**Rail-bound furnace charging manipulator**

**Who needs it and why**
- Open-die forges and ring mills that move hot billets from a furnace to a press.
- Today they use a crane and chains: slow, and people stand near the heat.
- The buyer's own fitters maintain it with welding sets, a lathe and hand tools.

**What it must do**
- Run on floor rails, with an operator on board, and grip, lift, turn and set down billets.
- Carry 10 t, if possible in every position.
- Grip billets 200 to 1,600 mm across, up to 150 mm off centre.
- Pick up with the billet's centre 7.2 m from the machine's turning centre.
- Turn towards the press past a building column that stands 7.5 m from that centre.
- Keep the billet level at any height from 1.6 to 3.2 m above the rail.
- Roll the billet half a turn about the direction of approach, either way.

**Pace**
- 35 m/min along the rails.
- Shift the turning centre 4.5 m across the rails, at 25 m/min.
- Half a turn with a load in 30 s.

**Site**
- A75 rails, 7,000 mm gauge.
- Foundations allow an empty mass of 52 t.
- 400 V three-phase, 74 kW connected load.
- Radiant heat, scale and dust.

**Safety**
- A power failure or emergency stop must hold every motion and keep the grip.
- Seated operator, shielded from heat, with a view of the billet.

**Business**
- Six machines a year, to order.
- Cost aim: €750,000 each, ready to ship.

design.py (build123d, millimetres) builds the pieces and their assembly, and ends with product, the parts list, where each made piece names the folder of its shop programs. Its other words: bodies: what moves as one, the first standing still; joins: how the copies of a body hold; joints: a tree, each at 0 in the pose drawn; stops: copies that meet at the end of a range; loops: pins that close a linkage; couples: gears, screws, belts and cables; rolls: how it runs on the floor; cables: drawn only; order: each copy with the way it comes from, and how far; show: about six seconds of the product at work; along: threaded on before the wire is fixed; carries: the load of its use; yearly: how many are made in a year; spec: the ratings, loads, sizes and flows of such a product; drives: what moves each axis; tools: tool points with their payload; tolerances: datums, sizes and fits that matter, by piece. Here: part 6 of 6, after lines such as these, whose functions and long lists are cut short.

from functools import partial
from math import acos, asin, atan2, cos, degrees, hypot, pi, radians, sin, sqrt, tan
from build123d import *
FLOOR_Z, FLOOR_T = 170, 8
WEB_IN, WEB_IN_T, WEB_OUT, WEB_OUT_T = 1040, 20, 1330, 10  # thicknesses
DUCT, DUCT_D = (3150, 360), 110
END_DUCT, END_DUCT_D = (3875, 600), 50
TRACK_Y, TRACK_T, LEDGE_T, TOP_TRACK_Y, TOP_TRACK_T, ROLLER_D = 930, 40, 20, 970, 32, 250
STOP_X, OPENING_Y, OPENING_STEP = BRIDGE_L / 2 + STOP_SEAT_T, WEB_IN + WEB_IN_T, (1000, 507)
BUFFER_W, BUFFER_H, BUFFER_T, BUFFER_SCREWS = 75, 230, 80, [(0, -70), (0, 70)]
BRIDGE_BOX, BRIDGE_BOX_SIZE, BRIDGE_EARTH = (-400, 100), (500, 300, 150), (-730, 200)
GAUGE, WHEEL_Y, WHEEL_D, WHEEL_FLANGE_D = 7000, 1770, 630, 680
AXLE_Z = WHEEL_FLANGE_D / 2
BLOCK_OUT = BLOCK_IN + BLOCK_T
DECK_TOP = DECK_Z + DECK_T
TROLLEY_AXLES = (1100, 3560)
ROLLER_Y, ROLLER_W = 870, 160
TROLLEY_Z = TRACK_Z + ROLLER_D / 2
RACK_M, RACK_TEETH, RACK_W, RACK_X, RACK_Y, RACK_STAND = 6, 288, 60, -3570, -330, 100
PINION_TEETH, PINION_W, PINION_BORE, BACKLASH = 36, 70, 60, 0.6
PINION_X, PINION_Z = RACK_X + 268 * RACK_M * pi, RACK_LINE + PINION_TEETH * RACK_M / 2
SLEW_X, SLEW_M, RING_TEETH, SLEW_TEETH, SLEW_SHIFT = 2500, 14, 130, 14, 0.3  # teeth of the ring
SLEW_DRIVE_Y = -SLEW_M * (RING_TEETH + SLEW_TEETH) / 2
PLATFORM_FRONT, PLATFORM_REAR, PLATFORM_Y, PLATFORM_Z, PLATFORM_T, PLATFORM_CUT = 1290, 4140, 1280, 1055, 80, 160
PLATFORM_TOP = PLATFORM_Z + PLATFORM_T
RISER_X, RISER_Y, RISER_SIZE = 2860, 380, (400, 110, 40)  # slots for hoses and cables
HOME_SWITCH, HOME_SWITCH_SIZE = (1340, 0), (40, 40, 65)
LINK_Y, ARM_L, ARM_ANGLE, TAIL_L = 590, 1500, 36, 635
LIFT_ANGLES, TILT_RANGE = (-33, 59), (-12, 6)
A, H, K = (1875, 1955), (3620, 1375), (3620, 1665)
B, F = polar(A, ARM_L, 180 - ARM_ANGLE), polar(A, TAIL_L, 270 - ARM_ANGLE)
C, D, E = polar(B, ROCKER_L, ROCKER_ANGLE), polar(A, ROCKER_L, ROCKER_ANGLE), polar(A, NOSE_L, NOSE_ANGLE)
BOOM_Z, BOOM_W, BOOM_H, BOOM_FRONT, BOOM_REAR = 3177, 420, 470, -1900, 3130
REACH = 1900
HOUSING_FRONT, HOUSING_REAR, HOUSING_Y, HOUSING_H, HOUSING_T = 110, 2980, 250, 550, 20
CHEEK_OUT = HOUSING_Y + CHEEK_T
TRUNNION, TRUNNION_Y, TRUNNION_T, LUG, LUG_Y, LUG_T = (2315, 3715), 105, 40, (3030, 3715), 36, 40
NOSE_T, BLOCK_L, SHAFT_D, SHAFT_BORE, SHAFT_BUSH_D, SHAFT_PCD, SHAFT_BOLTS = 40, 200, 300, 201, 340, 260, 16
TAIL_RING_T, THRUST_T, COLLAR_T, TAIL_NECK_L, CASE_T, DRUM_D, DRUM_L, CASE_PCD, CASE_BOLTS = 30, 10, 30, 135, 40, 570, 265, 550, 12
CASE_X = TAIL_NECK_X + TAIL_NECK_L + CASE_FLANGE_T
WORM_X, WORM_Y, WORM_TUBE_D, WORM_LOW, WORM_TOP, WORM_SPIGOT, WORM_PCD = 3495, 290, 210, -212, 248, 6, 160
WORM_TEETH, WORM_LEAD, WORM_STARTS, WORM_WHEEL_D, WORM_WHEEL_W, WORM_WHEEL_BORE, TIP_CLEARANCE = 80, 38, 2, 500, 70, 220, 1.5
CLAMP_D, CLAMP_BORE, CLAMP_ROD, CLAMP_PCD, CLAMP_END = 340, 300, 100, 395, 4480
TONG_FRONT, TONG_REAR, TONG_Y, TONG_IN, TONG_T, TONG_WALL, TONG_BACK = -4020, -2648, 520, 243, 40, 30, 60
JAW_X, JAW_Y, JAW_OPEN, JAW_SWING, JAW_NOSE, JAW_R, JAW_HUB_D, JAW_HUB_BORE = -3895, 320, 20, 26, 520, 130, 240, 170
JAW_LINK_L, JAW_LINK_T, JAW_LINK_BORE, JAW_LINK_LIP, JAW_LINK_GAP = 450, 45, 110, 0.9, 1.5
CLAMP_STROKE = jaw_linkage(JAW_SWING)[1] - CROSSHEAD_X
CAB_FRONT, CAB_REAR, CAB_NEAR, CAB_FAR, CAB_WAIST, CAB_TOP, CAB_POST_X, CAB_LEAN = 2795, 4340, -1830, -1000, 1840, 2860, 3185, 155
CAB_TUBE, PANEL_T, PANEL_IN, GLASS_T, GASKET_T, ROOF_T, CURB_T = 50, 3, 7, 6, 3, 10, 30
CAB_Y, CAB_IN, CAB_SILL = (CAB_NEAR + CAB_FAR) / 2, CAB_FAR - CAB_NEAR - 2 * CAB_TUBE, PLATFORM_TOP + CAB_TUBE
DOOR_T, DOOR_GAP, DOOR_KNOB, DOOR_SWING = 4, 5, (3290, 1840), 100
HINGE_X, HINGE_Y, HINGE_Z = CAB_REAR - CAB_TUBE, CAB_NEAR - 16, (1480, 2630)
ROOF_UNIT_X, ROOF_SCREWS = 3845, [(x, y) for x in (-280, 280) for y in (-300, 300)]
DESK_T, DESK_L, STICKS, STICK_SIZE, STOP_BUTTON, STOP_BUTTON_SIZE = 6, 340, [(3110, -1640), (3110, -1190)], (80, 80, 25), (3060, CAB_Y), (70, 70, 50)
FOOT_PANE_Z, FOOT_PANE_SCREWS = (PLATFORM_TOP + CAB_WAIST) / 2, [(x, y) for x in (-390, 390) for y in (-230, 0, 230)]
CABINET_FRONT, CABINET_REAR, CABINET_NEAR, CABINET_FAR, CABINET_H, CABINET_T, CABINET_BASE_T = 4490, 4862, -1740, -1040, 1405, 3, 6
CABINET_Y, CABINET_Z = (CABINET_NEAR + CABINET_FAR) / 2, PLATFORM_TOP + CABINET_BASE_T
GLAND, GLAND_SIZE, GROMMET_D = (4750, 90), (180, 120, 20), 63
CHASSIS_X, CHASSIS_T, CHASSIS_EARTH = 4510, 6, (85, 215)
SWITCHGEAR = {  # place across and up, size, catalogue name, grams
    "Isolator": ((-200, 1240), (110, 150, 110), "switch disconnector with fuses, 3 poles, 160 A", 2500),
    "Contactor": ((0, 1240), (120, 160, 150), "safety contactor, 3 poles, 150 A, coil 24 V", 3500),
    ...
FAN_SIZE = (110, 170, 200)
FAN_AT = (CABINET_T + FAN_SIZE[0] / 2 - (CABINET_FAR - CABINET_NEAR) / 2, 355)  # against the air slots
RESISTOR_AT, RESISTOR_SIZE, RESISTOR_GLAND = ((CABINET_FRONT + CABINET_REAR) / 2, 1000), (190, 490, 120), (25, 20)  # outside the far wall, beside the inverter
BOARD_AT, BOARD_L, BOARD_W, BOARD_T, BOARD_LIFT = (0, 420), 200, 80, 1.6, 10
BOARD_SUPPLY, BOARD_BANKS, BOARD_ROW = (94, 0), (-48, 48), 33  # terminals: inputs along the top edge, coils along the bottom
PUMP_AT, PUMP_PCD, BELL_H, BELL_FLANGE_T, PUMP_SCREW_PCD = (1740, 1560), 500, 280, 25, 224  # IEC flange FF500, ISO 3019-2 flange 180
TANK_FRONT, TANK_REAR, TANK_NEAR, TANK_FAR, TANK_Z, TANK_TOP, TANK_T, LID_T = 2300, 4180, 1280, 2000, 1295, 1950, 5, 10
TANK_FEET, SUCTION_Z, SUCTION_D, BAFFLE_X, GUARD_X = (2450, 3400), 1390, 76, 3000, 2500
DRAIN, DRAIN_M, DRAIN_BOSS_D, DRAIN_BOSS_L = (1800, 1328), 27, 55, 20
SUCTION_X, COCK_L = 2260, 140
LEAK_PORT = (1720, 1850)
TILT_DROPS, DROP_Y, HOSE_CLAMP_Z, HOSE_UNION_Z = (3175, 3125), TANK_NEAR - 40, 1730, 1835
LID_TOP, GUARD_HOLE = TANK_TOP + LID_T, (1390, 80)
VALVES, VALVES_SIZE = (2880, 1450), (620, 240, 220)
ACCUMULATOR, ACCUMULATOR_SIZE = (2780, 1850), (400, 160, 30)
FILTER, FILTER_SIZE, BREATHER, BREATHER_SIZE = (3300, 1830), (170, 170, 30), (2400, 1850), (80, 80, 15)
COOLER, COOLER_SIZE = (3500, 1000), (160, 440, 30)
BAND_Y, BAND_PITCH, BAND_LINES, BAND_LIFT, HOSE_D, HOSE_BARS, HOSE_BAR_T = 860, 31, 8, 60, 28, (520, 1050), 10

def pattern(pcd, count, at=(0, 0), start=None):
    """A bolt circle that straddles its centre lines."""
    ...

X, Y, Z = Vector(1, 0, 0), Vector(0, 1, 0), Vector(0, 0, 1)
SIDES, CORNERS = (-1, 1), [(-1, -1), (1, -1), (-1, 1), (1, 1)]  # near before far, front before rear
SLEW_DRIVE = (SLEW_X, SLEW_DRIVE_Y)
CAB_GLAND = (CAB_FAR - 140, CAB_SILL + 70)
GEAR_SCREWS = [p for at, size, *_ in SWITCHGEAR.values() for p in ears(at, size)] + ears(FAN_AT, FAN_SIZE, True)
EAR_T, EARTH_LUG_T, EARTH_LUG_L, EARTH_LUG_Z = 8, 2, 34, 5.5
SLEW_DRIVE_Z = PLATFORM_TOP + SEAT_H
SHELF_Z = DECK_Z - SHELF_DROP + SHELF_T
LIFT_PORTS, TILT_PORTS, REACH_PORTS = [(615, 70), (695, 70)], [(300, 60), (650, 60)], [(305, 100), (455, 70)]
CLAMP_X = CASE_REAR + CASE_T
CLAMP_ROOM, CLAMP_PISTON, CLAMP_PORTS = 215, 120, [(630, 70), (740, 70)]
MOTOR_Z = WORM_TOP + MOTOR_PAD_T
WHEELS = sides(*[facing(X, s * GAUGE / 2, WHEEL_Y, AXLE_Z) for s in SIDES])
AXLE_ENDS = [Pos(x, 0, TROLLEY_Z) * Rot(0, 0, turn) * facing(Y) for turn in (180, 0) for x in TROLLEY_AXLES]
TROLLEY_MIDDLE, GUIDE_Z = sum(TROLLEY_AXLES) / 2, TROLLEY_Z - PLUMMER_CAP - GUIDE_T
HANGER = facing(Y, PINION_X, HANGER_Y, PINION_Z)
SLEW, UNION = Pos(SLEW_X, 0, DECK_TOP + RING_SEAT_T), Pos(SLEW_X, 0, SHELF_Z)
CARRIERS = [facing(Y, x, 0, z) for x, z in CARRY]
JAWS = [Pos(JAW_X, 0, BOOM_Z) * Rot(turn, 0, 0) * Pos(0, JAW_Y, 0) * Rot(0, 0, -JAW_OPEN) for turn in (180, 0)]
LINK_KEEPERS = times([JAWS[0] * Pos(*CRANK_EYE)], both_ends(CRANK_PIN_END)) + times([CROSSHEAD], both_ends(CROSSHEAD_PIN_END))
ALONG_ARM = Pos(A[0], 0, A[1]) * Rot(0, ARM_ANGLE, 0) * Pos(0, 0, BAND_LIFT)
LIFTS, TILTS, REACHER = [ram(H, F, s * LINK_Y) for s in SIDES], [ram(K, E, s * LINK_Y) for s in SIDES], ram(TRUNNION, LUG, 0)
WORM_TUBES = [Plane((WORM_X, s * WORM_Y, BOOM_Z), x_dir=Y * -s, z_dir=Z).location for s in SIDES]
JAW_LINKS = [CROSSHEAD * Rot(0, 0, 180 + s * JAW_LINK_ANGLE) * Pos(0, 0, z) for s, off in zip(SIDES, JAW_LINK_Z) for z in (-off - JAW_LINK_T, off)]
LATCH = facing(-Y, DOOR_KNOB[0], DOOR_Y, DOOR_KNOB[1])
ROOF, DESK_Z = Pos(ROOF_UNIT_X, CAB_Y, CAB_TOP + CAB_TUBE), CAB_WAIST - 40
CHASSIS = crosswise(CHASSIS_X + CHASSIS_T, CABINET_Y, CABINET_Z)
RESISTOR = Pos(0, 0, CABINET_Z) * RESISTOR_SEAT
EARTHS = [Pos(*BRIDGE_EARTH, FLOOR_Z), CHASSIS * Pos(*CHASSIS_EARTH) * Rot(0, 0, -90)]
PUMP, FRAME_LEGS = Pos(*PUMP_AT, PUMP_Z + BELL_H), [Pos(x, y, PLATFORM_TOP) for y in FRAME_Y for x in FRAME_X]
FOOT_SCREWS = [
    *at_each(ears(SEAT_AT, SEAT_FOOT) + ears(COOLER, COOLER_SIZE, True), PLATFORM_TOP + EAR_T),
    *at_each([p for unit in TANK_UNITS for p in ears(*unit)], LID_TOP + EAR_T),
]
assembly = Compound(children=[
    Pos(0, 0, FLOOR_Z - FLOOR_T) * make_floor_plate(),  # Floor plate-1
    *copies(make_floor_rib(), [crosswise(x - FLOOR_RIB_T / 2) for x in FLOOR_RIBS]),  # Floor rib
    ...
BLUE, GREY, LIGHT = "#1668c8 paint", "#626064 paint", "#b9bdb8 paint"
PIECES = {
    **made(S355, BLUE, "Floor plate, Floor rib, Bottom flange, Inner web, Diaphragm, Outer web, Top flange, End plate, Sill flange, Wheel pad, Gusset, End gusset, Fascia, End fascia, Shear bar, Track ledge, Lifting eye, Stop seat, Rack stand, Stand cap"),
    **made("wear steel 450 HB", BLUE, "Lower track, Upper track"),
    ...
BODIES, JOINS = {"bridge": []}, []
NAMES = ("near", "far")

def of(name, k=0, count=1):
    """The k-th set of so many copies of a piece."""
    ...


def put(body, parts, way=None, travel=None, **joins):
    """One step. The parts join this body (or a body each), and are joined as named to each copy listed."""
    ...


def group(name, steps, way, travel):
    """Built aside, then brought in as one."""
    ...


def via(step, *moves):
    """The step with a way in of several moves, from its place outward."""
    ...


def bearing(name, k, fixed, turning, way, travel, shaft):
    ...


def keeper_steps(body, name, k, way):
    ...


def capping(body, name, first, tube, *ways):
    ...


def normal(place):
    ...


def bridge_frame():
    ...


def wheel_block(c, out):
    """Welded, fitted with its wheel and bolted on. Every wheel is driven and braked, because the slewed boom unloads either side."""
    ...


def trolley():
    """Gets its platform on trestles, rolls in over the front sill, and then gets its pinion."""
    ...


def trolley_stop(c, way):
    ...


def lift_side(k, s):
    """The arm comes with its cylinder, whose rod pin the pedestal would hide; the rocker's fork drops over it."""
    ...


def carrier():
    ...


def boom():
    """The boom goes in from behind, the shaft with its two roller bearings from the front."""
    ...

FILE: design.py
def roll_gear():
    """The case slides over the wheel; each worm is screwed down into mesh."""
    on, drum = partial(put, "boom"), of("Case drum")
    case = [
        on(drum),
        on(of("Worm tube", 0, 2), Z, 600, weld=drum),
        on(of("Case flange"), -X, 100, weld=drum),
        on(of("Case back"), X, 100, weld=drum),
        on(of("Thrust seat"), -X, 350, weld=of("Case back")),
        *[on(of("Motor pad", k), Z, 100, weld=of("Worm tube", k)) for k in (0, 1)],
    ]
    steps = [*group("gear case", [*case, on(of("Nipple", 14), X, 30)], X, 400), *[via(on(of("Case screw", k)), X * -80, Vector(0, *at)) for k, at in enumerate(pattern(CASE_PCD, CASE_BOLTS))]]
    for k, s in enumerate(SIDES):
        worm, shaft = f"{NAMES[k]} worm", of("Worm", k)
        steps += [
            {**put(worm, shaft, Z, 520), "lead": WORM_LEAD, "at": [WORM_X, s * WORM_Y, BOOM_Z]},
            bearing("Worm bearing", 2 * k, "boom", worm, -Z, 120, shaft),
            bearing("Worm bearing", 2 * k + 1, "boom", worm, Z, 120, shaft),
            on(of("Worm shim", k), -Z, 120),
            on(of("Worm cap", k), -Z, 120),
            on(of("Worm cap screw", k, 4), -Z, 60),
            put(["boom", worm], of("Roll motor", k) + of("Roll motor shaft", k), Z, 150),
            on(of("Roll motor screw", k, 4), Z, 60),
            on(of("Port fitting", k, 2), Y * -s, 30),
        ]
    return steps


def jaw(k, s):
    """The near jaw has one crank between two hubs; the far jaw's levers are cranks themselves."""
    body, up, out, back = f"{NAMES[k]} jaw", Z * s, Plane(JAWS[k]).y_dir, Plane(JAWS[k]).x_dir
    on, blade = partial(put, body), of("Jaw blade", k)
    levers, core = (of("Crank lever", 0, 2), of("Jaw hub")) if k else (of("Jaw lever", 0, 2), ["Crank hub-1", "Jaw crank-1", "Crank hub-2"])
    stack = [levers[0], *core, levers[1]]
    welded = [
        on(stack[:1]),
        *[on([piece], up, 400, weld=[below]) for below, piece in zip(stack, stack[1:])],
        on(of("Holder front", k), -back, 100, weld=levers),
        on(of("Holder side", k), -out, 600, weld=levers + of("Holder front", k)),
        on(blade, out, 300, weld=levers + of("Holder front", k)),
        *[on(of("Jaw cap", 2 * k + i), up * way, 100, weld=levers[i : i + 1] + blade) for i, way in enumerate(SIDES)],
        on(of("Grip rib", k), -out, 400, weld=blade),
        on(of("Jaw wedge", k), -out, 400, weld=blade),
        *[on(of("Jaw bush", 2 * k + i), up * way, 200, press=levers[i : i + 1]) for i, way in enumerate(SIDES)],
    ]
    return group(body, welded, Y * s, 900)


def jaw_link(k):
    body, link = f"jaw link {k + 1}", of("Jaw link", k)
    return group(body, [put(body, link), put(body, of("Jaw link bush", k, 2), Z, 60, press=link)], Z * SIDES[k % 2], 200)


def tongs():
    """Jaws, links and crosshead are pinned together on the bench and slide into the housing as one."""
    on, back, walls = partial(put, "tongs"), of("Tong back"), of("Tong side", 0, 2)
    housing = [
        on(of("Tong bottom")),
        on(back, Z, 100, weld=of("Tong bottom")),
        on(walls, Z, 550, weld=of("Tong bottom") + back),
        *[on(of("Slide bar", k), Z, 400, weld=walls[k : k + 1]) for k in (0, 1)],
        on(of("Tong top"), Z, 100, weld=walls + back),
        on(of("Tong neck"), X, 100, weld=back),
        on(of("Nose spacer"), X, 100, weld=of("Tong neck")),
        on(of("Rod bush"), -X, 1400, press=back),
    ]
    linkage = [
        put("crosshead", of("Crosshead")),
        put("crosshead", of("Pull stud"), X, 120),
        put("crosshead", of("Spring pin"), Z, 150, press=of("Crosshead")),
        *[put("crosshead", of(name, k, count), Y * s, 60) for k, s in enumerate(SIDES) for name, count in (("Shoe", 1), ("Shoe screw", 2))],
        put("crosshead", of("Crosshead pin"), Z, 350, press=of("Crosshead")),
        *jaw(0, -1),
        put("near jaw", of("Crank pin"), Z, 250, press=of("Jaw crank")),
        *[step for k in range(4) for step in jaw_link(k)],
        *[step for k, place in enumerate(LINK_KEEPERS) for step in keeper_steps(("near jaw", "crosshead")[k // 2], "Small keeper", 7 + k, normal(place))],
        *jaw(1, 1),
        put("far jaw", of("Lever pin"), Z, 550, press=of("Crank lever", 0, 2)),
    ]
    pull = of("Pull rod")
    cylinder = [put(["boom", "crosshead"], of("Clamp barrel") + of("Clamp rod")), put("crosshead", pull, -X, 120), put("crosshead", of("Spring pin", 2), Z, 150, press=pull)]
    return [
        *group("tong housing", housing, -X, 800),
        on(of("Shaft bolt", 0, SHAFT_BOLTS), -X, 150),
        *[on(of(name, k, count), Y * s, 50) for k, s in enumerate(SIDES) for name, count in (("Port cover", 1), ("Port screw", 2))],
        *group("jaws", linkage, -X, 1100),
        on(of("Jaw pin", 0, 2), Z, 650),
        *[step for k in (0, 1) for step in keeper_steps("tongs", "Jaw pin cap", k, Z)],
        on(of("Tong guard"), Z, 650),
        on(of("Guard screw", 0, 8), -X, 70),
        *group("clamp cylinder", cylinder, X, 7300),
        put("boom", of("Clamp flange screw", 0, 8), X, 90),
        put("crosshead", of("Spring pin", 1), Z, 400, press=pull),
        on(of("Hatch"), Z, 50),
        on(of("Tong screw", 0, 12), Z, 70),
    ]


def power_unit():
    on = partial(put, "platform")
    pump = [
        on(of("Bell housing")),
        put(["platform", "pump shaft"], of("Pump") + of("Pump shaft"), -Z, 200),
        on(of("Pump screw", 0, 4), -Z, 60),
        put("pump shaft", of("Pump coupling"), Z, 300, press=of("Pump shaft") + of("Pump rotor")),
        put(["platform", "pump shaft"], of("Pump motor") + of("Pump rotor"), Z, 200),
    ]
    return [
        on(of("Damper ring"), Z, 1300),
        via(on(of("Damper screw", 0, 8)), -Z * 250, Y * 800),
        *group("pump set", pump, Z, 1800),
        on(of("Motor bolt", 0, 8), Z, 90),
        on(of("Valve bank") + of("Accumulator") + of("Return filter") + of("Breather"), Z, 600),
        on(of("Oil cooler"), Z, 1400),
        on(of("Hose grommet"), -X, 40, snap=of("Valve guard")),
        on(of("Foot screw", 0, len(FOOT_SCREWS))[2:], Z, 40),
        on(of("Drain plug"), X, 40),
        on(of("Leak oil tee"), -X, 40),
        on(of("Cleaning cover", 0, 2), Y, 50),
        on(of("Cleaning screw", 0, 8), Y, 50),
        on(of("Hose union", 0, 2), Z, 1500),
    ]


def cab():
    on, rails = partial(put, "platform"), of("Cross rail", 0, 5)
    steps = [on(rails[:1])]
    for k, s in enumerate(SIDES):
        sill, posts, front, waist, screen, top = of("Cab sill", k), of("Cab post", k, 2), of("Front post", k), of("Waist rail", k), of("Screen post", k), of("Roof rail", k)
        wall = [
            on(sill),
            on(posts + front, Z, 100, weld=sill),
            on(waist, -X, 450, weld=front + posts[:1]),
            on(screen, -X, 450, weld=waist),
            on(top, Z, 100, weld=posts + screen),
            *capping("platform", "Tube cap", 2 * k, sill, -X, X),
            *capping("platform", "Tube cap", 4 + 2 * k, top, -X, X),
            *capping("platform", "Tube cap", 8 + k, waist, -X),
            on(of("Kick panel", k), Y * s, 50, weld=sill + front + waist + posts[:1]),
            on(of("Quarter panel", k), Y * s, 50, weld=waist + screen + top + posts[:1]),
            *([on(of("Side panel"), Y, 50, weld=sill + posts + top)] if k else [on(of("Hinge post", 0, 2), -Y, 80, weld=posts[1:])]),
        ]
        steps += group(f"{NAMES[k]} cab wall", wall, Y * s, 100)
    JOINS.extend([rails[0], sill, "weld"] for sill in of("Cab sill", 0, 2))
    steps += [
        on(rails[1:2], X, 100, weld=of("Cab sill", 0, 2)),
        on(rails[2:3], -X, 100, weld=of("Waist rail", 0, 2)),
        on(of("Desk"), Z, 1200, weld=of("Waist rail", 0, 2) + rails[2:3]),
        on(of("Joystick", 0, 2) + of("Stop button"), Z, 1200),
        on(of("Desk screw", 0, 6), Z, 1200),
        on(rails[3:], Z, 100, weld=of("Roof rail", 0, 2)),
        on(of("Screen panel"), -X, 250, weld=of("Screen post", 0, 2)),
        on(of("Rear panel"), X, 50, weld=["Cab post-2", "Cab post-4", rails[1], rails[4]]),
        on(of("Roof"), Z, 50, weld=of("Roof rail", 0, 2) + rails[3:]),
        on(of("Roof curb"), Z, 50, weld=of("Roof")),
        on(of("Cab grommet"), X, 40, snap=of("Rear panel")),
        on(of("Roof unit"), Z, 100),
        on(of("Roof screw", 0, 4), -Z, 70),
        on(of("Screen gasket"), -X, 200, glue=of("Screen panel")),
        on(of("Screen pane"), -X, 200, glue=of("Screen gasket")),
        on(of("Foot pane"), -X, 50),
        on(of("Pane screw", 0, len(FOOT_PANE_SCREWS)), -X, 30),
        *[step for k, s in enumerate(SIDES) for step in (on(of("Quarter gasket", k), Y * s, 50, glue=of("Quarter panel", k)), on(of("Quarter pane", k), Y * s, 50, glue=of("Quarter gasket", k)))],
        on(of("Door gasket", 1), Y, 50, glue=of("Side panel")),
        on(of("Door pane", 1), Y, 50, glue=of("Door gasket", 1)),
    ]
    leaf = partial(put, "door")
    door = [leaf(of("Door")), leaf(of("Hinge leaf", 0, 2), -Y, 50, weld=of("Door"))]
    fittings = [
        via(put(["door", "latch"], of("Latch body") + of("Latch bolt")), Y * 100, Vector(400, 0, 500), Y * -300),
        leaf(of("Latch nut"), -Y, 40),
        put("latch", of("Door knob"), -Y, 40),
        leaf(of("Door gasket"), -Y, 50, glue=of("Door")),
        leaf(of("Door pane"), -Y, 50, glue=of("Door gasket")),
    ]
    built, hanging = group("door", door, Z, 60)
    return [on(of("Seat"), Z, 1200), on(of("Foot screw", 0, 2), Z, 40), *group("cab", steps, Z, 1200), on(of("Cab bolt", 0, 4), Z, 90), built, via(hanging, Z * 55, X * -30, Y * -100), *fittings]


def cabinet():
    on, shell = partial(put, "platform"), of("Cabinet shell")
    box = [
        on(of("Cabinet base")),
        on(shell, Z, 100, weld=of("Cabinet base")),
        on(of("Clinch nut", 0, 6), -X, 20, press=shell),
        on(of("Clinch nut", 3, 2), -Y, 20, press=shell),
        on(of("Chassis"), Z, 1450, weld=shell + of("Cabinet base")),
        on(of("Cabinet lid"), Z, 50, weld=shell),
    ]
    cover = [on(of("Cabinet cover")), on(of("Isolator handle") + of("Exit filter"), X, 300), on(of("Cabinet screw", 0, 10)[6:], -X, 30)]
    return [
        *group("cabinet", box, X, 500),
        on(of("Cabinet bolt", 0, 4), Z, 40),
        on(of("Cabinet grommet"), Y, 40, snap=shell),
        on(of("Braking resistor"), Y, 60),
        on(of("Resistor screw", 0, 2), Y, 30),
        on([f"{name}-1" for name in SWITCHGEAR], X, 400),
        via(on(of("Filter fan")), Y * 60, X * 400),
        on(of("Gear screw", 0, len(GEAR_SCREWS)), X, 400),
        on(of("Earth lug", 1), X, 400),
        on(of("Earth screw", 1), X, 400),
        on(of("Board spacer", 0, 6), X, 400),
        on(of("Valve board"), X, 400),
        on(of("Board screw", 0, 6), X, 30),
        *group("cabinet cover", cover, X, 300),
        on(of("Cabinet screw", 0, 6), X, 30),
    ]


ORDER = [
    *bridge_frame(),
    *[step for c, (_, sy) in enumerate(CORNERS) for step in wheel_block(c, Y * sy)],
    put("bridge", of("Supply box") + of("Earth lug"), Z, 800),
    put("bridge", of("Box screw", 0, 2) + of("Earth screw"), Z, 40),
    *trolley(),
    *[step for c, (sx, _) in enumerate(CORNERS) for step in trolley_stop(c, X * sx)],
    *lift_side(0, -1),
    *lift_side(1, 1),
    *carrier(),
    *boom(),
    *roll_gear(),
    *tongs(),
    *power_unit(),
    *cab(),
    *cabinet(),
]

# ---------------------------------------------------------------- motion


def hinge(name, on, at, axis, moves=None, **more):
    return {"name": name, "type": "hinge", "on": on, "moves": moves or name, "at": list(at), "axis": list(axis), **more}


def slide(name, on, at, axis, moves=None, **more):
    return {**hinge(name, on, at, axis, moves, **more), "type": "slide"}


def point(at, y):
    return [at[0], y, at[1]]


def cylinder_joints(name, on, base, place):
    at = point(base, place.position.Y)
    return [hinge(f"{name} barrel", on, at, Y), slide(f"{name} rod", f"{name} barrel", at, normal(place))]


def loop(a, b, at, axis=Y):
    return {"between": [a, b], "at": list(at), "axis": list(axis)}


TRAVERSE = [s * (STOP_X - BUFFER_T - ROLLER_D / 2) - x for s, x in zip(SIDES, TROLLEY_AXLES)]
JOINTS = [
    *[hinge(f"wheel {c + 1}", "bridge", wheel.position, X) for c, wheel in enumerate(WHEELS)],
    slide("traverse", "bridge", (TROLLEY_MIDDLE, 0, TROLLEY_Z), X, "trolley", range=TRAVERSE),
    *[hinge(f"trolley wheel {c + 1}", "trolley", (end * Pos(0, 0, ROLLER_Y)).position, Y) for c, end in enumerate(AXLE_ENDS)],
    hinge("traverse pinion", "trolley", HANGER.position, Y),
    hinge("slew", "trolley", SLEW.position, Z, "platform"),
    hinge("slew pinion", "platform", (*SLEW_DRIVE, PLATFORM_Z), Z),
    hinge("pump shaft", "platform", PUMP.position, Z),
    hinge("door", "platform", (HINGE_X, HINGE_Y, HINGE_Z[0]), Z, range=[0, DOOR_SWING], holds_by=["Hinge post-1", "Hinge leaf-1"], lifts_off=True, after={"latch": 90}),
    hinge("latch", "door", LATCH.position, Y, holds_by=["Latch body-1", "Latch bolt-1"]),
    hinge("lift", "platform", point(A, 0), Y, "arms", range=[a - ARM_ANGLE for a in LIFT_ANGLES]),
    hinge("tilt", "platform", point(A, -LINK_Y), Y, "near rocker", range=list(TILT_RANGE)),
    hinge("far rocker", "platform", point(A, LINK_Y), Y),
    hinge("carrier", "arms", point(B, 0), Y),
    *[hinge(f"{side} link", "carrier", point(C, s * LINK_Y), Y) for side, s in zip(NAMES, SIDES)],
    *[joint for side, place in zip(NAMES, LIFTS) for joint in cylinder_joints(f"{side} lift", "platform", H, place)],
    *[joint for side, place in zip(NAMES, TILTS) for joint in cylinder_joints(f"{side} tilt", "platform", K, place)],
    *cylinder_joints("reach", "carrier", TRUNNION, REACHER),
    *[hinge(name, "carrier", place.position, Y) for name, place in zip(("front roller", "rear roller"), CARRIERS)],
    slide("reach", "carrier", (B[0], 0, BOOM_Z), -X, "boom", range=[-REACH, 0]),
    hinge("tong roll", "boom", (BOOM_FRONT, 0, BOOM_Z), X, "tongs", range=[-180, 180]),
    *[hinge(f"{side} worm", "boom", place.position, Z) for side, place in zip(NAMES, WORM_TUBES)],
    slide("clamp", "tongs", (TONG_REAR, 0, BOOM_Z), X, "crosshead", range=[0, CLAMP_STROKE]),
    *[hinge(f"{side} jaw", "tongs", place.position, Z) for side, place in zip(NAMES, JAWS)],
    *[hinge(f"jaw link {k + 1}", "crosshead", place.position, Z) for k, place in enumerate(JAW_LINKS)],
]
LOOPS = [
    *[loop(f"{side} link", f"{side} rocker", point(D, s * LINK_Y)) for side, s in zip(NAMES, SIDES)],
    *[loop(f"{side} lift rod", "arms", point(F, s * LINK_Y)) for side, s in zip(NAMES, SIDES)],
    *[loop(f"{side} tilt rod", f"{side} rocker", point(E, s * LINK_Y)) for side, s in zip(NAMES, SIDES)],
    loop("reach rod", "boom", point(LUG, 0)),
    *[loop(f"jaw link {k + 1}", f"{NAMES[k // 2]} jaw", (place * Pos(JAW_LINK_L, 0, 0)).position, Z) for k, place in enumerate(JAW_LINKS)],
]
COUPLES = [
    {"follows": "traverse pinion", "drive": "traverse", "ratio": degrees(2 / (RACK_M * PINION_TEETH)), "between": ["Trolley pinion-1", "Rack-1"]},
    # a wheel that the load lifts against the upper track turns the other way
    *[{"follows": f"trolley wheel {c + 1}", "drive": "traverse", "friction": True, "between": [f"Trolley wheel-{c + 1}", f"Lower track-{c // 2 + 1}"]} for c in range(4)],
    {"follows": "slew pinion", "drive": "slew", "ratio": RING_TEETH / SLEW_TEETH, "between": ["Slew pinion-1", "Outer ring-1"]},
    {"follows": "front roller", "drive": "reach", "friction": True, "between": ["Carrying roller-1", "Boom track-1"]},
    {"follows": "rear roller", "drive": "reach", "friction": True, "between": ["Carrying roller-2", "Boom track-2"]},
    *[{"follows": f"{side} worm", "drive": "tong roll", "ratio": -s * WORM_TEETH / WORM_STARTS, "between": [f"Worm-{k + 1}", "Worm wheel-1"]} for k, (side, s) in enumerate(zip(NAMES, SIDES))],
]
STOPS = [
    {"joint": "traverse", "at": TRAVERSE[0], "between": ["Trolley wheel-1", "Stop buffer-1"]},
    {"joint": "traverse", "at": TRAVERSE[1], "between": ["Trolley wheel-2", "Stop buffer-2"]},
    *[{"joint": "reach", "at": at, "between": ["Reach rod-1", "Reach barrel-1"]} for at in (-REACH, 0)],
    *[{"joint": "clamp", "at": at, "between": ["Clamp rod-1", "Clamp barrel-1"]} for at in (0, CLAMP_STROKE)],
    {"joint": "door", "at": 0, "between": ["Door-1", "Cab post-1"]},
    {"joint": "door", "at": DOOR_SWING, "between": ["Door-1", "Hinge post-1"]},
]


def drive(joint, fixed, moving, rated, peak, speed, **more):
    return {"joint": joint, "by": [fixed, moving], "rated": rated, "peak": peak, "speed": speed, "brake": True, **more}


# Hydraulic ratings are at 15 MPa and in the pose as drawn, peaks at the relief valves' 16 MPa. At the top of its range the lift gives 360 kNm, and the load asks 190.
# Lift, tilt and roll each have two like drives piped in parallel, listed as one with their sum
# A cylinder's brake is its holding valve
# The clamp's rating is its pull; it opens at 3 MPa, so that the long rod doesn't buckle.
# At the grip a jaw presses with 300 kN wide open and 210 kN shut: at a friction of 0.45 that holds about twice the rated load, or more.
DRIVES = [
    *[drive(f"wheel {k}", f"Travel drive-{k}", f"Travel output-{k}", 1730, 3100, 120) for k in range(1, 5)],
    drive("traverse", "Traverse drive-1", "Traverse output-1", 17000, 18000, 500),
    drive("slew", "Slew drive-1", "Slew pinion-1", 91000, 97000, 18),
    drive("lift", "Lift barrel-1", "Lift rod-1", 490000, 520000, 4),
    drive("tilt", "Tilt barrel-1", "Tilt rod-1", 1140000, 1210000, 1.9),
    drive("reach", "Reach barrel-1", "Reach rod-1", 126000, 134000, 150),
    drive("tong roll", "Roll motor-1", "Roll motor shaft-1", 22000, 23500, 36),
    drive("clamp", "Clamp barrel-1", "Clamp rod-1", 940000, 1000000, 40, **{"with": "tong roll"}),
]



# The loops in the trough and along the boom lie in drag chains, which are left out like the clips of the fixed runs

# 400 V 3~ 160 A: site festoon > supply box > trailing loop > slip ring > fused isolator, locked off from outside > safety contactor
#   earth runs in every cable, with a lug of its own on the bridge and on the cabinet's chassis
#   contactor > soft starter 55 kW, 100 A > pump motor
#   contactor > 63 A breaker > inverter 18.5 kW, 62 A at peak, with brake output > slip ring > supply box > the four travel motors, brakes and encoders
#   inverter's chopper > braking resistor and back, which takes the bridge's energy at each stop; its thermal switch > inverter's fault input
#   while any hydraulic move is commanded, the controller holds the inverter to 12 kW, so that the whole draw stays within 74 kW
#   isolator > 10 A breaker > roof air conditioner (5 A) and oil cooler's fan (1.5 A); isolator > 6 A breaker > power supply
# 24 V 20 A from the power supply: controller, load limiter, safety relay and sensors; through the safety relay, the valve board
#   valve board, 16 channels of 1.2 A > valve cable > 14 proportional coils, unloader, brake release of slew and traverse
#   controller and load limiter, CANopen Safety > absolute encoders of slew and traverse (slip ring), and from the valve bank's hub the stroke
#   and pressure sensors, the roll's absolute encoder, filter and level switches; controller > joysticks, home switch, filter fan
#   load limiter > controller: it blocks every move that leaves the load chart, slew and traverse too, and sets the slew speed
#   stop button, load limiter and the traverse drive's geared limit switch, two channels > safety relay, which drops the contactor
#   and the valve board; brakes close, the check valve holds the grip
# Oil 15 MPa, 200 l/min: tank > ball valve > pump > valve bank and accumulator > cylinders and motors > cooler > filter > tank
#   valve bank > load-sense line > pump; brake release > slew drive, and through the union > traverse drive; the roll brakes open on their motors' pressure
#   leak oil of pump, slew and traverse motors > tee > tank

BLACK, MAGENTA, ORANGE, GREEN = "black rubber", "#c83cc0 rubber", "#d8741c rubber", "#5aa032 rubber"
PRESSURE_D, RETURN_D, LEAK_D, PILOT_LINE_D, SIGNAL_D, BEND = 42, 52, 16, 10, 8, 3.1
VALVE_FACE, VALVE_REAR, LOW_ROW, HIGH_ROW = VALVES[1] - VALVES_SIZE[1] / 2, VALVES[0] + VALVES_SIZE[0] / 2, LID_TOP + 50, LID_TOP + 170
FLOOR_RUN, UNDER_RUN, LIFT_RUN, ROW_X = PLATFORM_TOP + 25, PLATFORM_Z - 80, 1740, CHASSIS_X + CHASSIS_T + SWITCHGEAR["Terminal row"][1][2]
LOW_ENTRY, HIGH_ENTRY, EDGE_RUN = CABINET_Z + GLAND[1] - 26, CABINET_Z + GLAND[1] + 29, PLATFORM_Z + PLATFORM_T / 2
WALL_Y, WALL_Z, WALL_DIP, WALL_RISE = CHEEK_OUT + 18, 3253, 60, 65
LOOP_Y, LOOP_X, LOOP_Z, LOOP_RADII = HOUSING_Y + 18, 1850, 3097, (88, 118, 148, 178, 197)


def cable(d, *route, finish=BLACK):
    """A route is a body's name, the corners that lie on it, the next body's name, and so on. Every corner is rounded."""
    corners_on, body = [], None
    for item in route:
        if isinstance(item, str):
            body = item
        else:
            corners_on.append((body, Vector(item)))
    ways = [(b - a).normalized() for (_, a), (_, b) in zip(corners_on, corners_on[1:])]
    through = [(*corners_on[0], ways[0])]
    for (body, at), before, after in zip(corners_on[1:], ways, ways[1:]):
        reach = BEND * d * tan(radians(before.get_angle(after)) / 2)
        through += [(body, at - before * reach, before), (body, at + after * reach, after)] if reach > 1 else [(body, at, after)]
    through.append((*corners_on[-1], ways[-1]))
    return {"d": d, "finish": finish, "through": [[body, [round(v, 1) for v in at], [round(v, 3) for v in way]] for body, at, way in through]}


def port(place, outside, at, off=0):
    return (place * Pos(outside / 2 + at[1] + off, 0, at[0])).position


def column(k):
    return RISER_X + 36 * (k - 4)


def down_the_tank(x, z, row=LOW_ROW):
    return "platform", (x, VALVE_FACE, row), (x, DROP_Y, row), (x, DROP_Y, z)


def under_platform(x):
    return *down_the_tank(x, FLOOR_RUN), (x, RISER_Y, FLOOR_RUN), (x, RISER_Y, UNDER_RUN)


def to_near_side(x, z):
    return *under_platform(x), (x, -RISER_Y, UNDER_RUN), (x, -RISER_Y, z)


def into_lift(k, at):
    return f"{NAMES[k]} lift barrel", port(LIFTS[k], 250, at, 170), port(LIFTS[k], 250, at)


def into_tilt(k, at, x, y):
    above = port(TILTS[k], 290, at, 150)
    return (x, y, above.Z), f"{NAMES[k]} tilt barrel", above, port(TILTS[k], 290, at)


def to_far_tilt(at, x):
    above = port(TILTS[1], 290, at, 150)
    return cable(HOSE_D, *down_the_tank(x, 1625, HIGH_ROW), (x, 830, 1625), (x, 830, above.Z), *into_tilt(1, at, above.X, 830), finish=MAGENTA)


def up_to_carrier(k):
    """Passes the arm's two pivots, so that the lift only bends it; then rises in front of the far cheek's boss, and runs back along the housing."""
    x, y, z = 2600 + BAND_PITCH * (BAND_LINES - 1 - k), BAND_Y + BAND_PITCH * k, WALL_Z + BAND_PITCH * k
    front, low = B[0] - 340 - 34 * k, B[1] + BAND_LIFT
    platform_run = "platform", (x, VALVE_FACE, HIGH_ROW), (x, y, HIGH_ROW), (A[0] + 560, y, HIGH_ROW), (A[0] + 400, y, A[1] + BAND_LIFT)
    arm_run = "arms", *[(ALONG_ARM * Pos(-along, y, 0)).position for along in (0, ARM_L)]
    return *platform_run, *arm_run, "carrier", (front, y, low), (front, WALL_Y + 34, low), (front + (z - low) / tan(radians(WALL_RISE)), WALL_Y, z)


def along_boom(k):
    """Turns behind the housing into nested loops, whose lower leg is longer than half the boom's stroke."""
    x, z, r = 2900 + BAND_PITCH * k, WALL_Z + BAND_PITCH * k, LOOP_RADII[k]
    turn = (2300, WALL_Y, z), (2500, WALL_Y, z - WALL_DIP), (x, WALL_Y, z - WALL_DIP), (x, WALL_Y, LOOP_Z - r), (LOOP_X + REACH / 2, LOOP_Y, LOOP_Z - r)
    loop_end = [(LOOP_X - r, LOOP_Y, LOOP_Z + s * r) for s in SIDES]
    return *up_to_carrier(k), *turn, *loop_end, "boom", (BOOM_REAR - 50, LOOP_Y, LOOP_Z + r), (CASE_X - 90, 430, LOOP_Z + r)


def to_reach(k, d, x, *on_barrel):
    """Leaves the housing's wall ahead of the rear roller."""
    start = x - 450, WALL_Y, WALL_Z + BAND_PITCH * k
    return cable(d, *up_to_carrier(k), start, "reach barrel", *on_barrel)


def to_roll_motors(k, s):
    """Over the gear case, and from below into a tee on one of the two cross pipes."""
    x, y, z, tee = CLAMP_X + 100 - 40 * k, 30 * s, BOOM_Z + 380, WORM_X + 24 * s
    return cable(HOSE_D, *along_boom(2 + k), (x, 430, LOOP_Z + LOOP_RADII[2 + k]), (x, 430, z), (x, y, z), (tee, y, z), (tee, y, FITTING_Z))


def to_clamp(k, at, h):
    """Along the barrel's far side."""
    x, low, high, y = CLAMP_X + at, LOOP_Z + LOOP_RADII[k], BOOM_Z + CLAMP_D / 2 + h - 20, 220
    return cable(HOSE_D, *along_boom(k), (3900, 430, low), (4100, y, low), (x, y, low), (x, y, high), (x, 20, high))


def from_cabinet(k, high, y):
    """Out of the terminal row and through the entry in the far wall."""
    x, z, row = (GLAND[0] - 65 + 18 * k, HIGH_ENTRY, CABINET_FAR - 140 - 40 * k) if high else (GLAND[0] - 30 + 45 * k, LOW_ENTRY, CABINET_FAR - 220 - 60 * k)
    return "platform", (ROW_X, row, z), (x, row, z), (x, y, z)


def to_slip_ring(k, d, y):
    x, low = RISER_X + 150, DECK_TOP + 5 - 40 * k
    radial = Vector(x - SLEW_X, y, 0).normalized()
    return cable(d, *from_cabinet(k, False, y), (x, y, LOW_ENTRY), (x, y, low), Vector(SLEW_X, 0, low) + radial * 130)


def trailing_loop(d, y, rise):
    low, box_end = FLOOR_Z + 25, BRIDGE_BOX[0] + BRIDGE_BOX_SIZE[0] / 2
    return cable(d, "bridge", (box_end, y, low), (SLEW_X + 500, y, low), "trolley", (SLEW_X + 500, y, low + rise), (SLEW_X, y, low + rise), (SLEW_X, y, SHELF_Z))


def to_travel_motor(sx, sy):
    """Through the inner web's duct into the girder, and out of it behind the wheel block."""
    x, y, z, inside = DUCT[0] + 20 * sx, BRIDGE_BOX[1] + 60 + 40 * sy - 10 * sx * sy, DUCT[1], sy * (WEB_IN + WEB_OUT) / 2
    start = "bridge", (BRIDGE_BOX[0] + BRIDGE_BOX_SIZE[0] / 2, y, FLOOR_Z + 15), (x, y, FLOOR_Z + 15), (x, sy * 500, FLOOR_Z + 15), (x, sy * 900, z), (x, inside, z)
    box_x, box_y = sx * GAUGE / 2 + BLOCK_OUT + 115, sy * (WHEEL_Y - 185)
    if sx < 0:
        return cable(16, *start, (-DUCT[0] - 30, inside, z), (-DUCT[0] - 30, box_y, z))
    return cable(16, *start, (END_DUCT[0] - 130, inside, z), (END_DUCT[0], inside, END_DUCT[1]), (END_DUCT[0], box_y + sy * 30, END_DUCT[1]), (box_x, box_y + sy * 30, AXLE_Z + 45))


def from_union(x, z):
    """From the union's rotor, up through the far riser to the floor."""
    way = Vector(x - SLEW_X, 120, 0).normalized()
    return "platform", Vector(SLEW_X, 0, z) + way * 130, (x, 120, z), (x, RISER_Y, z), (x, RISER_Y, FLOOR_RUN)


def union_to_slew(d, x, z, high):
    """Teed off at the union's rotor; up through the near riser into the slew drive's case."""
    way, face = Vector(x - SLEW_X, -120, 0).normalized(), Vector(x - SLEW_X, -850 - SLEW_DRIVE_Y, 0).normalized()
    start = "platform", Vector(SLEW_X, 0, z) + way * 130, (x, -120, z), (x, -RISER_Y, z), (x, -RISER_Y, FLOOR_RUN)
    return cable(d, *start, (x, -700, FLOOR_RUN), (x, -700, high), (x, -790, high), Vector(*SLEW_DRIVE, high) + face * 184)


def into_cab(k, *to):
    y, z = CAB_GLAND[0] + 13 * CORNERS[k][0], CAB_GLAND[1] + 13 * CORNERS[k][1]
    x, turn = CAB_REAR + 110 - 18 * k, CAB_FAR + 30 + 18 * k
    return cable(10, *from_cabinet(k, True, turn), (x, turn, HIGH_ENTRY), (x, y, z), (to[0], y, z), (to[0], to[1], z), to)


def wire(d, out, *corners_at):
    return cable(d, "platform", *[(CHASSIS * Pos(*(*at, out)[:3])).position for at in corners_at], finish=ORANGE if d > 9 else BLACK)


def board_terminal(x, y):
    """A wire's last corner above the valve board, and its end there."""
    at = (BOARD_AT[0] + x, BOARD_AT[1] + y)
    return at, (*at, BOARD_LIFT + BOARD_T)


SLEW_HEAD, FITTING_Z, FITTING_Y = SLEW_DRIVE_Z + 270, BOOM_Z + MOTOR_Z + 235, WORM_Y - 195
INVERTER_SIDE = SWITCHGEAR["Inverter"][0][0] + SWITCHGEAR["Inverter"][1][0] / 2
RETURN_Z, FILTER_INLET, COOLER_TOP = LID_TOP + 150, LID_TOP + 70, PLATFORM_TOP + 800
BRAKE_LINE, LEAK_LINE, TEE_X, GUARD_Z = (2672, UNDER_RUN + 30), (2692, UNDER_RUN - 35), TANK_FRONT - DRAIN_BOSS_L, LID_TOP + GUARD_HOLE[1]
CABLES = [
    trailing_loop(40, 0, 260),
    trailing_loop(28, 55, 260),
    *[to_travel_motor(sx, sy) for sx, sy in CORNERS],
    to_slip_ring(0, 40, -RISER_Y - 25),
    to_slip_ring(1, 28, 30 - RISER_Y),
    cable(36, *from_cabinet(2, False, -250), (PLATFORM_REAR + 40, 100, EDGE_RUN), (PLATFORM_REAR + 40, 900, EDGE_RUN), (PLATFORM_REAR + 40, 1265, 1185), (2200, 1265, 1185), (2200, 1265, 2125), (2200, PUMP_AT[1], 2125), (PUMP_AT[0] + 300, PUMP_AT[1], 2125)),

    into_cab(0, STICKS[0][0], STICKS[0][1], DESK_Z + DESK_T),
    into_cab(1, STICKS[1][0] + 1, STICKS[1][1], DESK_Z + DESK_T),
    into_cab(2, *STOP_BUTTON, DESK_Z + DESK_T),
    into_cab(3, ROOF_UNIT_X + 170, CAB_Y + 170, CAB_TOP + CAB_TUBE + ROOF_T + CURB_T),
    cable(SIGNAL_D, *from_cabinet(4, True, -890), (2900, -890, HIGH_ENTRY), (SLEW_X + 178, -960, HIGH_ENTRY + 30)),
    cable(SIGNAL_D, *from_cabinet(5, True, -860), (4300, -860, HIGH_ENTRY), (4300, -860, PLATFORM_Z - 9), (3400, -860, PLATFORM_Z - 9), (2900, -1230, PLATFORM_Z - 9), (1500, -1230, PLATFORM_Z - 9), (1500, 0, PLATFORM_Z - 15), (HOME_SWITCH[0] + 20, 0, PLATFORM_Z - 15)),
    cable(20, *from_cabinet(6, True, -150), (PLATFORM_REAR + 85, 200, EDGE_RUN), (PLATFORM_REAR + 85, VALVES[1], EDGE_RUN), (PLATFORM_REAR + 85, VALVES[1], LID_TOP + 110), (VALVE_REAR, VALVES[1], LID_TOP + 110)),
    cable(12, *from_cabinet(7, True, -80), (PLATFORM_REAR + 115, 260, EDGE_RUN), (PLATFORM_REAR + 115, COOLER[1], EDGE_RUN), (PLATFORM_REAR + 115, COOLER[1], 1290), (COOLER[0] + 70, COOLER[1], 1290)),
    cable(SIGNAL_D, *down_the_tank(3075, 1375), (3075, 900, 1375), "far lift barrel", (3075, LINK_Y + 125, 1375)),
    cable(SIGNAL_D, *down_the_tank(3095, 1650), (3095, 900, 1650), (3350, 900, 1940), "far tilt barrel", (3350, LINK_Y + 145, 1940)),
    cable(6, "platform", (FILTER[0], FILTER[1] - 75, LID_TOP + 80), (FILTER[0], 1530, HIGH_ROW), (VALVE_REAR, 1530, HIGH_ROW)),
    cable(6, "platform", (BREATHER[0], BREATHER[1] - 35, LID_TOP + 70), (BREATHER[0], 1750, LID_TOP + 70), (2550, 1750, LID_TOP + 70), (2600, 1680, LOW_ROW), (2600, VALVE_FACE + VALVES_SIZE[1], LOW_ROW)),
    to_reach(7, SIGNAL_D, 2500, (2480, 200, TRUNNION[1] - 30), (2480, 75, TRUNNION[1] - 30)),
    cable(SIGNAL_D, *along_boom(4), (WORM_X, 430, LOOP_Z + LOOP_RADII[4]), (WORM_X, 430, FITTING_Z - 90), (WORM_X, WORM_Y + 70, FITTING_Z - 90)),
    cable(SIGNAL_D, "boom", (3850, CLAMP_D / 2, BOOM_Z), (3850, WORM_Y, BOOM_Z), (3850, WORM_Y, FITTING_Z - 90), (WORM_X + 70, WORM_Y, FITTING_Z - 90)),
    *[
        cable(d, "trolley", (SLEW_X - sqrt(150**2 - y**2), y, 700), (2000 + 2 * y, y, 700), (2000 + 2 * y, y, PINION_Z), (2000 + 2 * y, -760 - y, PINION_Z), (PINION_X + 75, -760 - y, PINION_Z))
        for d, y in ((LEAK_D, -55), (HOSE_D, -25), (SIGNAL_D, 0), (HOSE_D, 25), (PILOT_LINE_D, 55))
    ],
    *[wire(12, out, *route) for out in (30, 55, 80) for route in (
        [(-230, 145, 40 + (out - 55) / 2), (-230, 175), (-222, 215), (-222, 480), (-328, 540), (-328, 1240), (-255, 1240)],
        [(-145, 1240), (-60, 1240)],
        [(-30, 1160), (-30, 1120), (-150, 1120), (-150, 1080)],
        [(-240, 780), (-240, 730), (-308, 690), (-308, 545), (-200, 485), (-200, 220), (-200, 180), (-200, 145, 40 + (out - 55) / 2)],
    )],
    wire(10, 40, (60, 1240), (155, 1240)),
    wire(10, 40, (180, 1160), (180, 1095)),
    cable(14, "platform", (RESISTOR_AT[0], CABINET_Y + INVERTER_SIDE, RESISTOR.position.Z), (RESISTOR * Pos(0, 0, -RESISTOR_GLAND[1])).position, finish=ORANGE),
    wire(14, 45, (230, 765), (230, 715), (298, 650), (298, 220), (215, 195), (215, 145)),
    wire(SIGNAL_D, 40, (-200, 1315), (-200, 1350), (210, 1350), (210, 1320)),
    wire(SIGNAL_D, 68, (245, 1220), (325, 1220), (325, 300), (270, 300)),
    wire(SIGNAL_D, 50, (245, 1270), (335, 1270), (335, 90), (240, 90)),
    wire(SIGNAL_D, 80, (195, 365), (195, 570)),
    wire(SIGNAL_D, 40, (157.5, 620), (96.5, 620)),
    wire(SIGNAL_D, 40, (51.5, 620), (-10, 620)),
    wire(SIGNAL_D, 80, (74, 570), (74, 220), (74, 175, 40), (74, 145, 40)),
    wire(6, 40, (180, 670), (180, 720), (0, 720), (0, 1160)),
    wire(6, 70, (-60, 675), (-60, 740), (80, 740), (80, 765)),
    wire(SIGNAL_D, 40, (-130, 565), (-130, 145)),
    wire(6, 120, (-170, 565, 40), (-170, 520, 40), (-170, 470), (-170, 430), (FAN_AT[0] + FAN_SIZE[0] / 2, 430)),
    wire(6, 30, (182, 570), (182, 450), (120, 400), (120, 145)),
    *[cable(SIGNAL_D, body, *[(lug * Pos(x, 0, EARTH_LUG_Z)).position for x in (EARTH_LUG_L, end)], finish=GREEN) for body, lug, end in zip(("bridge", "platform"), EARTHS, (80, 70))],
    wire(SIGNAL_D, 50, (170, 570), (170, 520), *board_terminal(*BOARD_SUPPLY)),
    *[wire(SIGNAL_D, 50, (x / 2 - 50, 565), (x / 2 - 50, 520), *board_terminal(x, BOARD_ROW)) for x in BOARD_BANKS],
    *[wire(SIGNAL_D, 50, (x, 145), *board_terminal(x, -BOARD_ROW)) for x in BOARD_BANKS],
    cable(SUCTION_D, "platform", (PUMP_AT[0] + 140, PUMP_AT[1], SUCTION_Z), (SUCTION_X - COCK_L, PUMP_AT[1], SUCTION_Z), finish=BLUE),
    cable(PRESSURE_D, "platform", (PUMP_AT[0], PUMP_AT[1] - 85, 1330), (PUMP_AT[0], 1330, 1330), (2250, 1330, 1330), (2250, GUARD_HOLE[0], GUARD_Z), (VALVE_REAR - VALVES_SIZE[0], GUARD_HOLE[0], GUARD_Z)),
    cable(RETURN_D, "platform", (VALVE_REAR, 1400, RETURN_Z), (COOLER[0], 1400, RETURN_Z), (COOLER[0], 1070, RETURN_Z), (COOLER[0], 1070, COOLER_TOP)),
    cable(RETURN_D, "platform", (COOLER[0] + 80, 900, 1800), (3760, 900, 1800), (3760, 1200, FILTER_INLET), (3760, FILTER[1], FILTER_INLET), (FILTER[0] + 75, FILTER[1], FILTER_INLET)),
    cable(PILOT_LINE_D, "platform", (PUMP_AT[0], PUMP_AT[1] + 85, 1300), (PUMP_AT[0], 1770, 1300), (2160, 1770, 1300), (2160, 1770, LID_TOP + 20), (2650, 1745, LID_TOP + 20), (2650, VALVE_FACE + VALVES_SIZE[1], LID_TOP + 20)),
    cable(22, "platform", (PUMP_AT[0], PUMP_AT[1] + 85, 1460), (PUMP_AT[0], LEAK_PORT[0], 1460), (2130, LEAK_PORT[0], 1460), (2130, *LEAK_PORT), (TEE_X - 60, *LEAK_PORT)),
    cable(LEAK_D, *from_union(*LEAK_LINE), (LEAK_LINE[0], 1190, FLOOR_RUN - 16), (TEE_X - 35, 1190, FLOOR_RUN - 16), (TEE_X - 35, LEAK_PORT[0], FLOOR_RUN - 16), (TEE_X - 35, LEAK_PORT[0], LEAK_PORT[1] - 35)),
    cable(PILOT_LINE_D, *from_union(*BRAKE_LINE), *down_the_tank(BRAKE_LINE[0], FLOOR_RUN)[:0:-1]),
    union_to_slew(PILOT_LINE_D, *BRAKE_LINE, SLEW_DRIVE_Z + 160),
    union_to_slew(LEAK_D, *LEAK_LINE, SLEW_DRIVE_Z + 110),
    cable(HOSE_D, "platform", (ACCUMULATOR[0] + 195, ACCUMULATOR[1], LID_TOP + 120), (3080, ACCUMULATOR[1], LID_TOP + 120), (3080, 1700, LOW_ROW), (3080, VALVE_FACE + VALVES_SIZE[1], LOW_ROW)),
    *[cable(HOSE_D, *under_platform(column(k)), (column(k), -40 * s, UNDER_RUN), (SLEW_X + 124, -40 * s, UNDER_RUN)) for k, s in enumerate(SIDES)],
    *[cable(HOSE_D, *to_near_side(column(2 + k), FLOOR_RUN), (column(2 + k), -780, FLOOR_RUN), (column(2 + k), -780, SLEW_HEAD), (2680 + 30 * k, SLEW_DRIVE_Y - 25 * s, SLEW_HEAD), (SLEW_X + 60, SLEW_DRIVE_Y - 25 * s, SLEW_HEAD)) for k, s in enumerate(SIDES)],
    *[cable(HOSE_D, *to_near_side(column(5 - k), LIFT_RUN), *into_lift(0, at)) for k, at in enumerate(LIFT_PORTS)],
    *[cable(HOSE_D, *down_the_tank(column(9 - k), LIFT_RUN), *into_lift(1, at)) for k, at in enumerate(LIFT_PORTS)],
    *[cable(HOSE_D, *to_near_side(column(6 + k), FLOOR_RUN), (column(6 + k), y, FLOOR_RUN), (x, y, FLOOR_RUN), *into_tilt(0, at, x, y)) for k, (at, x, y) in enumerate(zip(TILT_PORTS, (3700, 3450), (-840, -800)))],
    *[to_far_tilt(at, x) for at, x in zip(TILT_PORTS, TILT_DROPS)],
    *[to_reach(6 - k, HOSE_D, TRUNNION[0] + at, *[(TRUNNION[0] + at, y, TRUNNION[1] + 55 + h) for y in (230, 20)]) for k, (at, h) in enumerate(REACH_PORTS)],
    *[to_roll_motors(k, s) for k, s in enumerate(SIDES)],
    *[cable(HOSE_D - 6, "boom", *[(WORM_X + x, s * FITTING_Y, FITTING_Z) for s in SIDES], finish="#d8cc55 zinc steel") for x in (-24, 24)],
    *[to_clamp(1 - k, at, h) for k, (at, h) in enumerate(CLAMP_PORTS)],
]

# Load chart of the limiter in tonnes, with the boom in / half out / out; it takes 1.4 times as much to tip the machine:
#   boom within 30 degrees of the bridge, slew axis 3 m or more behind the rail that it reaches over    10  / 10  / 10
#   the same over the front rail, with the trolley fully forward                                         7   / 4.8 / 3.2
#   slewed further, slew axis still 3 m behind that rail, arms within 5 degrees of their top             10  / 6.9 / 4.6
#   the same with the arms anywhere                                                                      7.8 / 5.2 / 3.3
#   anywhere                                                                                             5.6 / 3.7 / 2.2
# So the rated load is drawn in and raised before it is slewed. Loaded, the slew is held to 9 / 8 / 7 degrees a second, and stops within 5 degrees.
# Near the bottom of the lift the controller also limits the upward tilt, which would bring the carrier's tail down on the platform,
# and the downward tilt and the roll, which would bring the tongs down on the bridge or the floor.
# The clamp's stroke tells the limiter the jaw opening, for which it allows half the grip that the friction test proves.
GRIP = [JAW_X - 1650, 0, BOOM_Z]
TANK_FLOW = {"of": "oil", "bar": 0.1, "in": [*FILTER, LID_TOP - 440], "out": [SUCTION_X - COCK_L + 5, PUMP_AT[1], SUCTION_Z], "bore": 60}

product = {
    "name": "Rail-bound furnace charging manipulator",
    "yearly": 6,
    "pieces": PIECES,
    "bodies": BODIES,
    "joins": JOINS,
    "tolerances": {"together": [["Neck flange", "Case flange"], ["Main shaft", "Tong back"]]},
    "joints": JOINTS,
    "loops": LOOPS,
    "couples": COUPLES,
    "stops": STOPS,
    "drives": DRIVES,
    "rolls": {"along": [0, 1, 0], "wheels": [[f"wheel {c}", f"Crane wheel-{c}"] for c in range(1, 5)]},
    "tools": [{"on": "Tong top-1", "at": GRIP, "payload_kg": 10000}],  # within the load chart
    "carries": [{"on": of("Jaw blade", 0, 2), "newtons": 98100}],
    "cables": CABLES,
    "order": ORDER,
    "show": [
        {"move": {"pump shaft": 1440, "roll": 1200, "reach": -REACH, "lift": -40}, "seconds": 1.2},
        {"move": {"traverse": -2500, "reach": 0, "tilt": -3}, "seconds": 1.2},
        {"move": {"clamp": 0.6 * CLAMP_STROKE}, "seconds": 0.6},
        {"move": {"lift": 18, "tilt": 0, "reach": -REACH}, "seconds": 1.2},
        {"move": {"slew": 180, "tong roll": 90}, "seconds": 1.8},
        {"move": {"tong roll": 0, "lift": -50, "reach": 0, "traverse": -2000}, "seconds": 1.2},
        {"move": {"clamp": 0}, "seconds": 0.6},
    ],
    "spec": {"grams": 41_000_000, "volts": 400, "watts": 74000, "flows": [TANK_FLOW]},
}
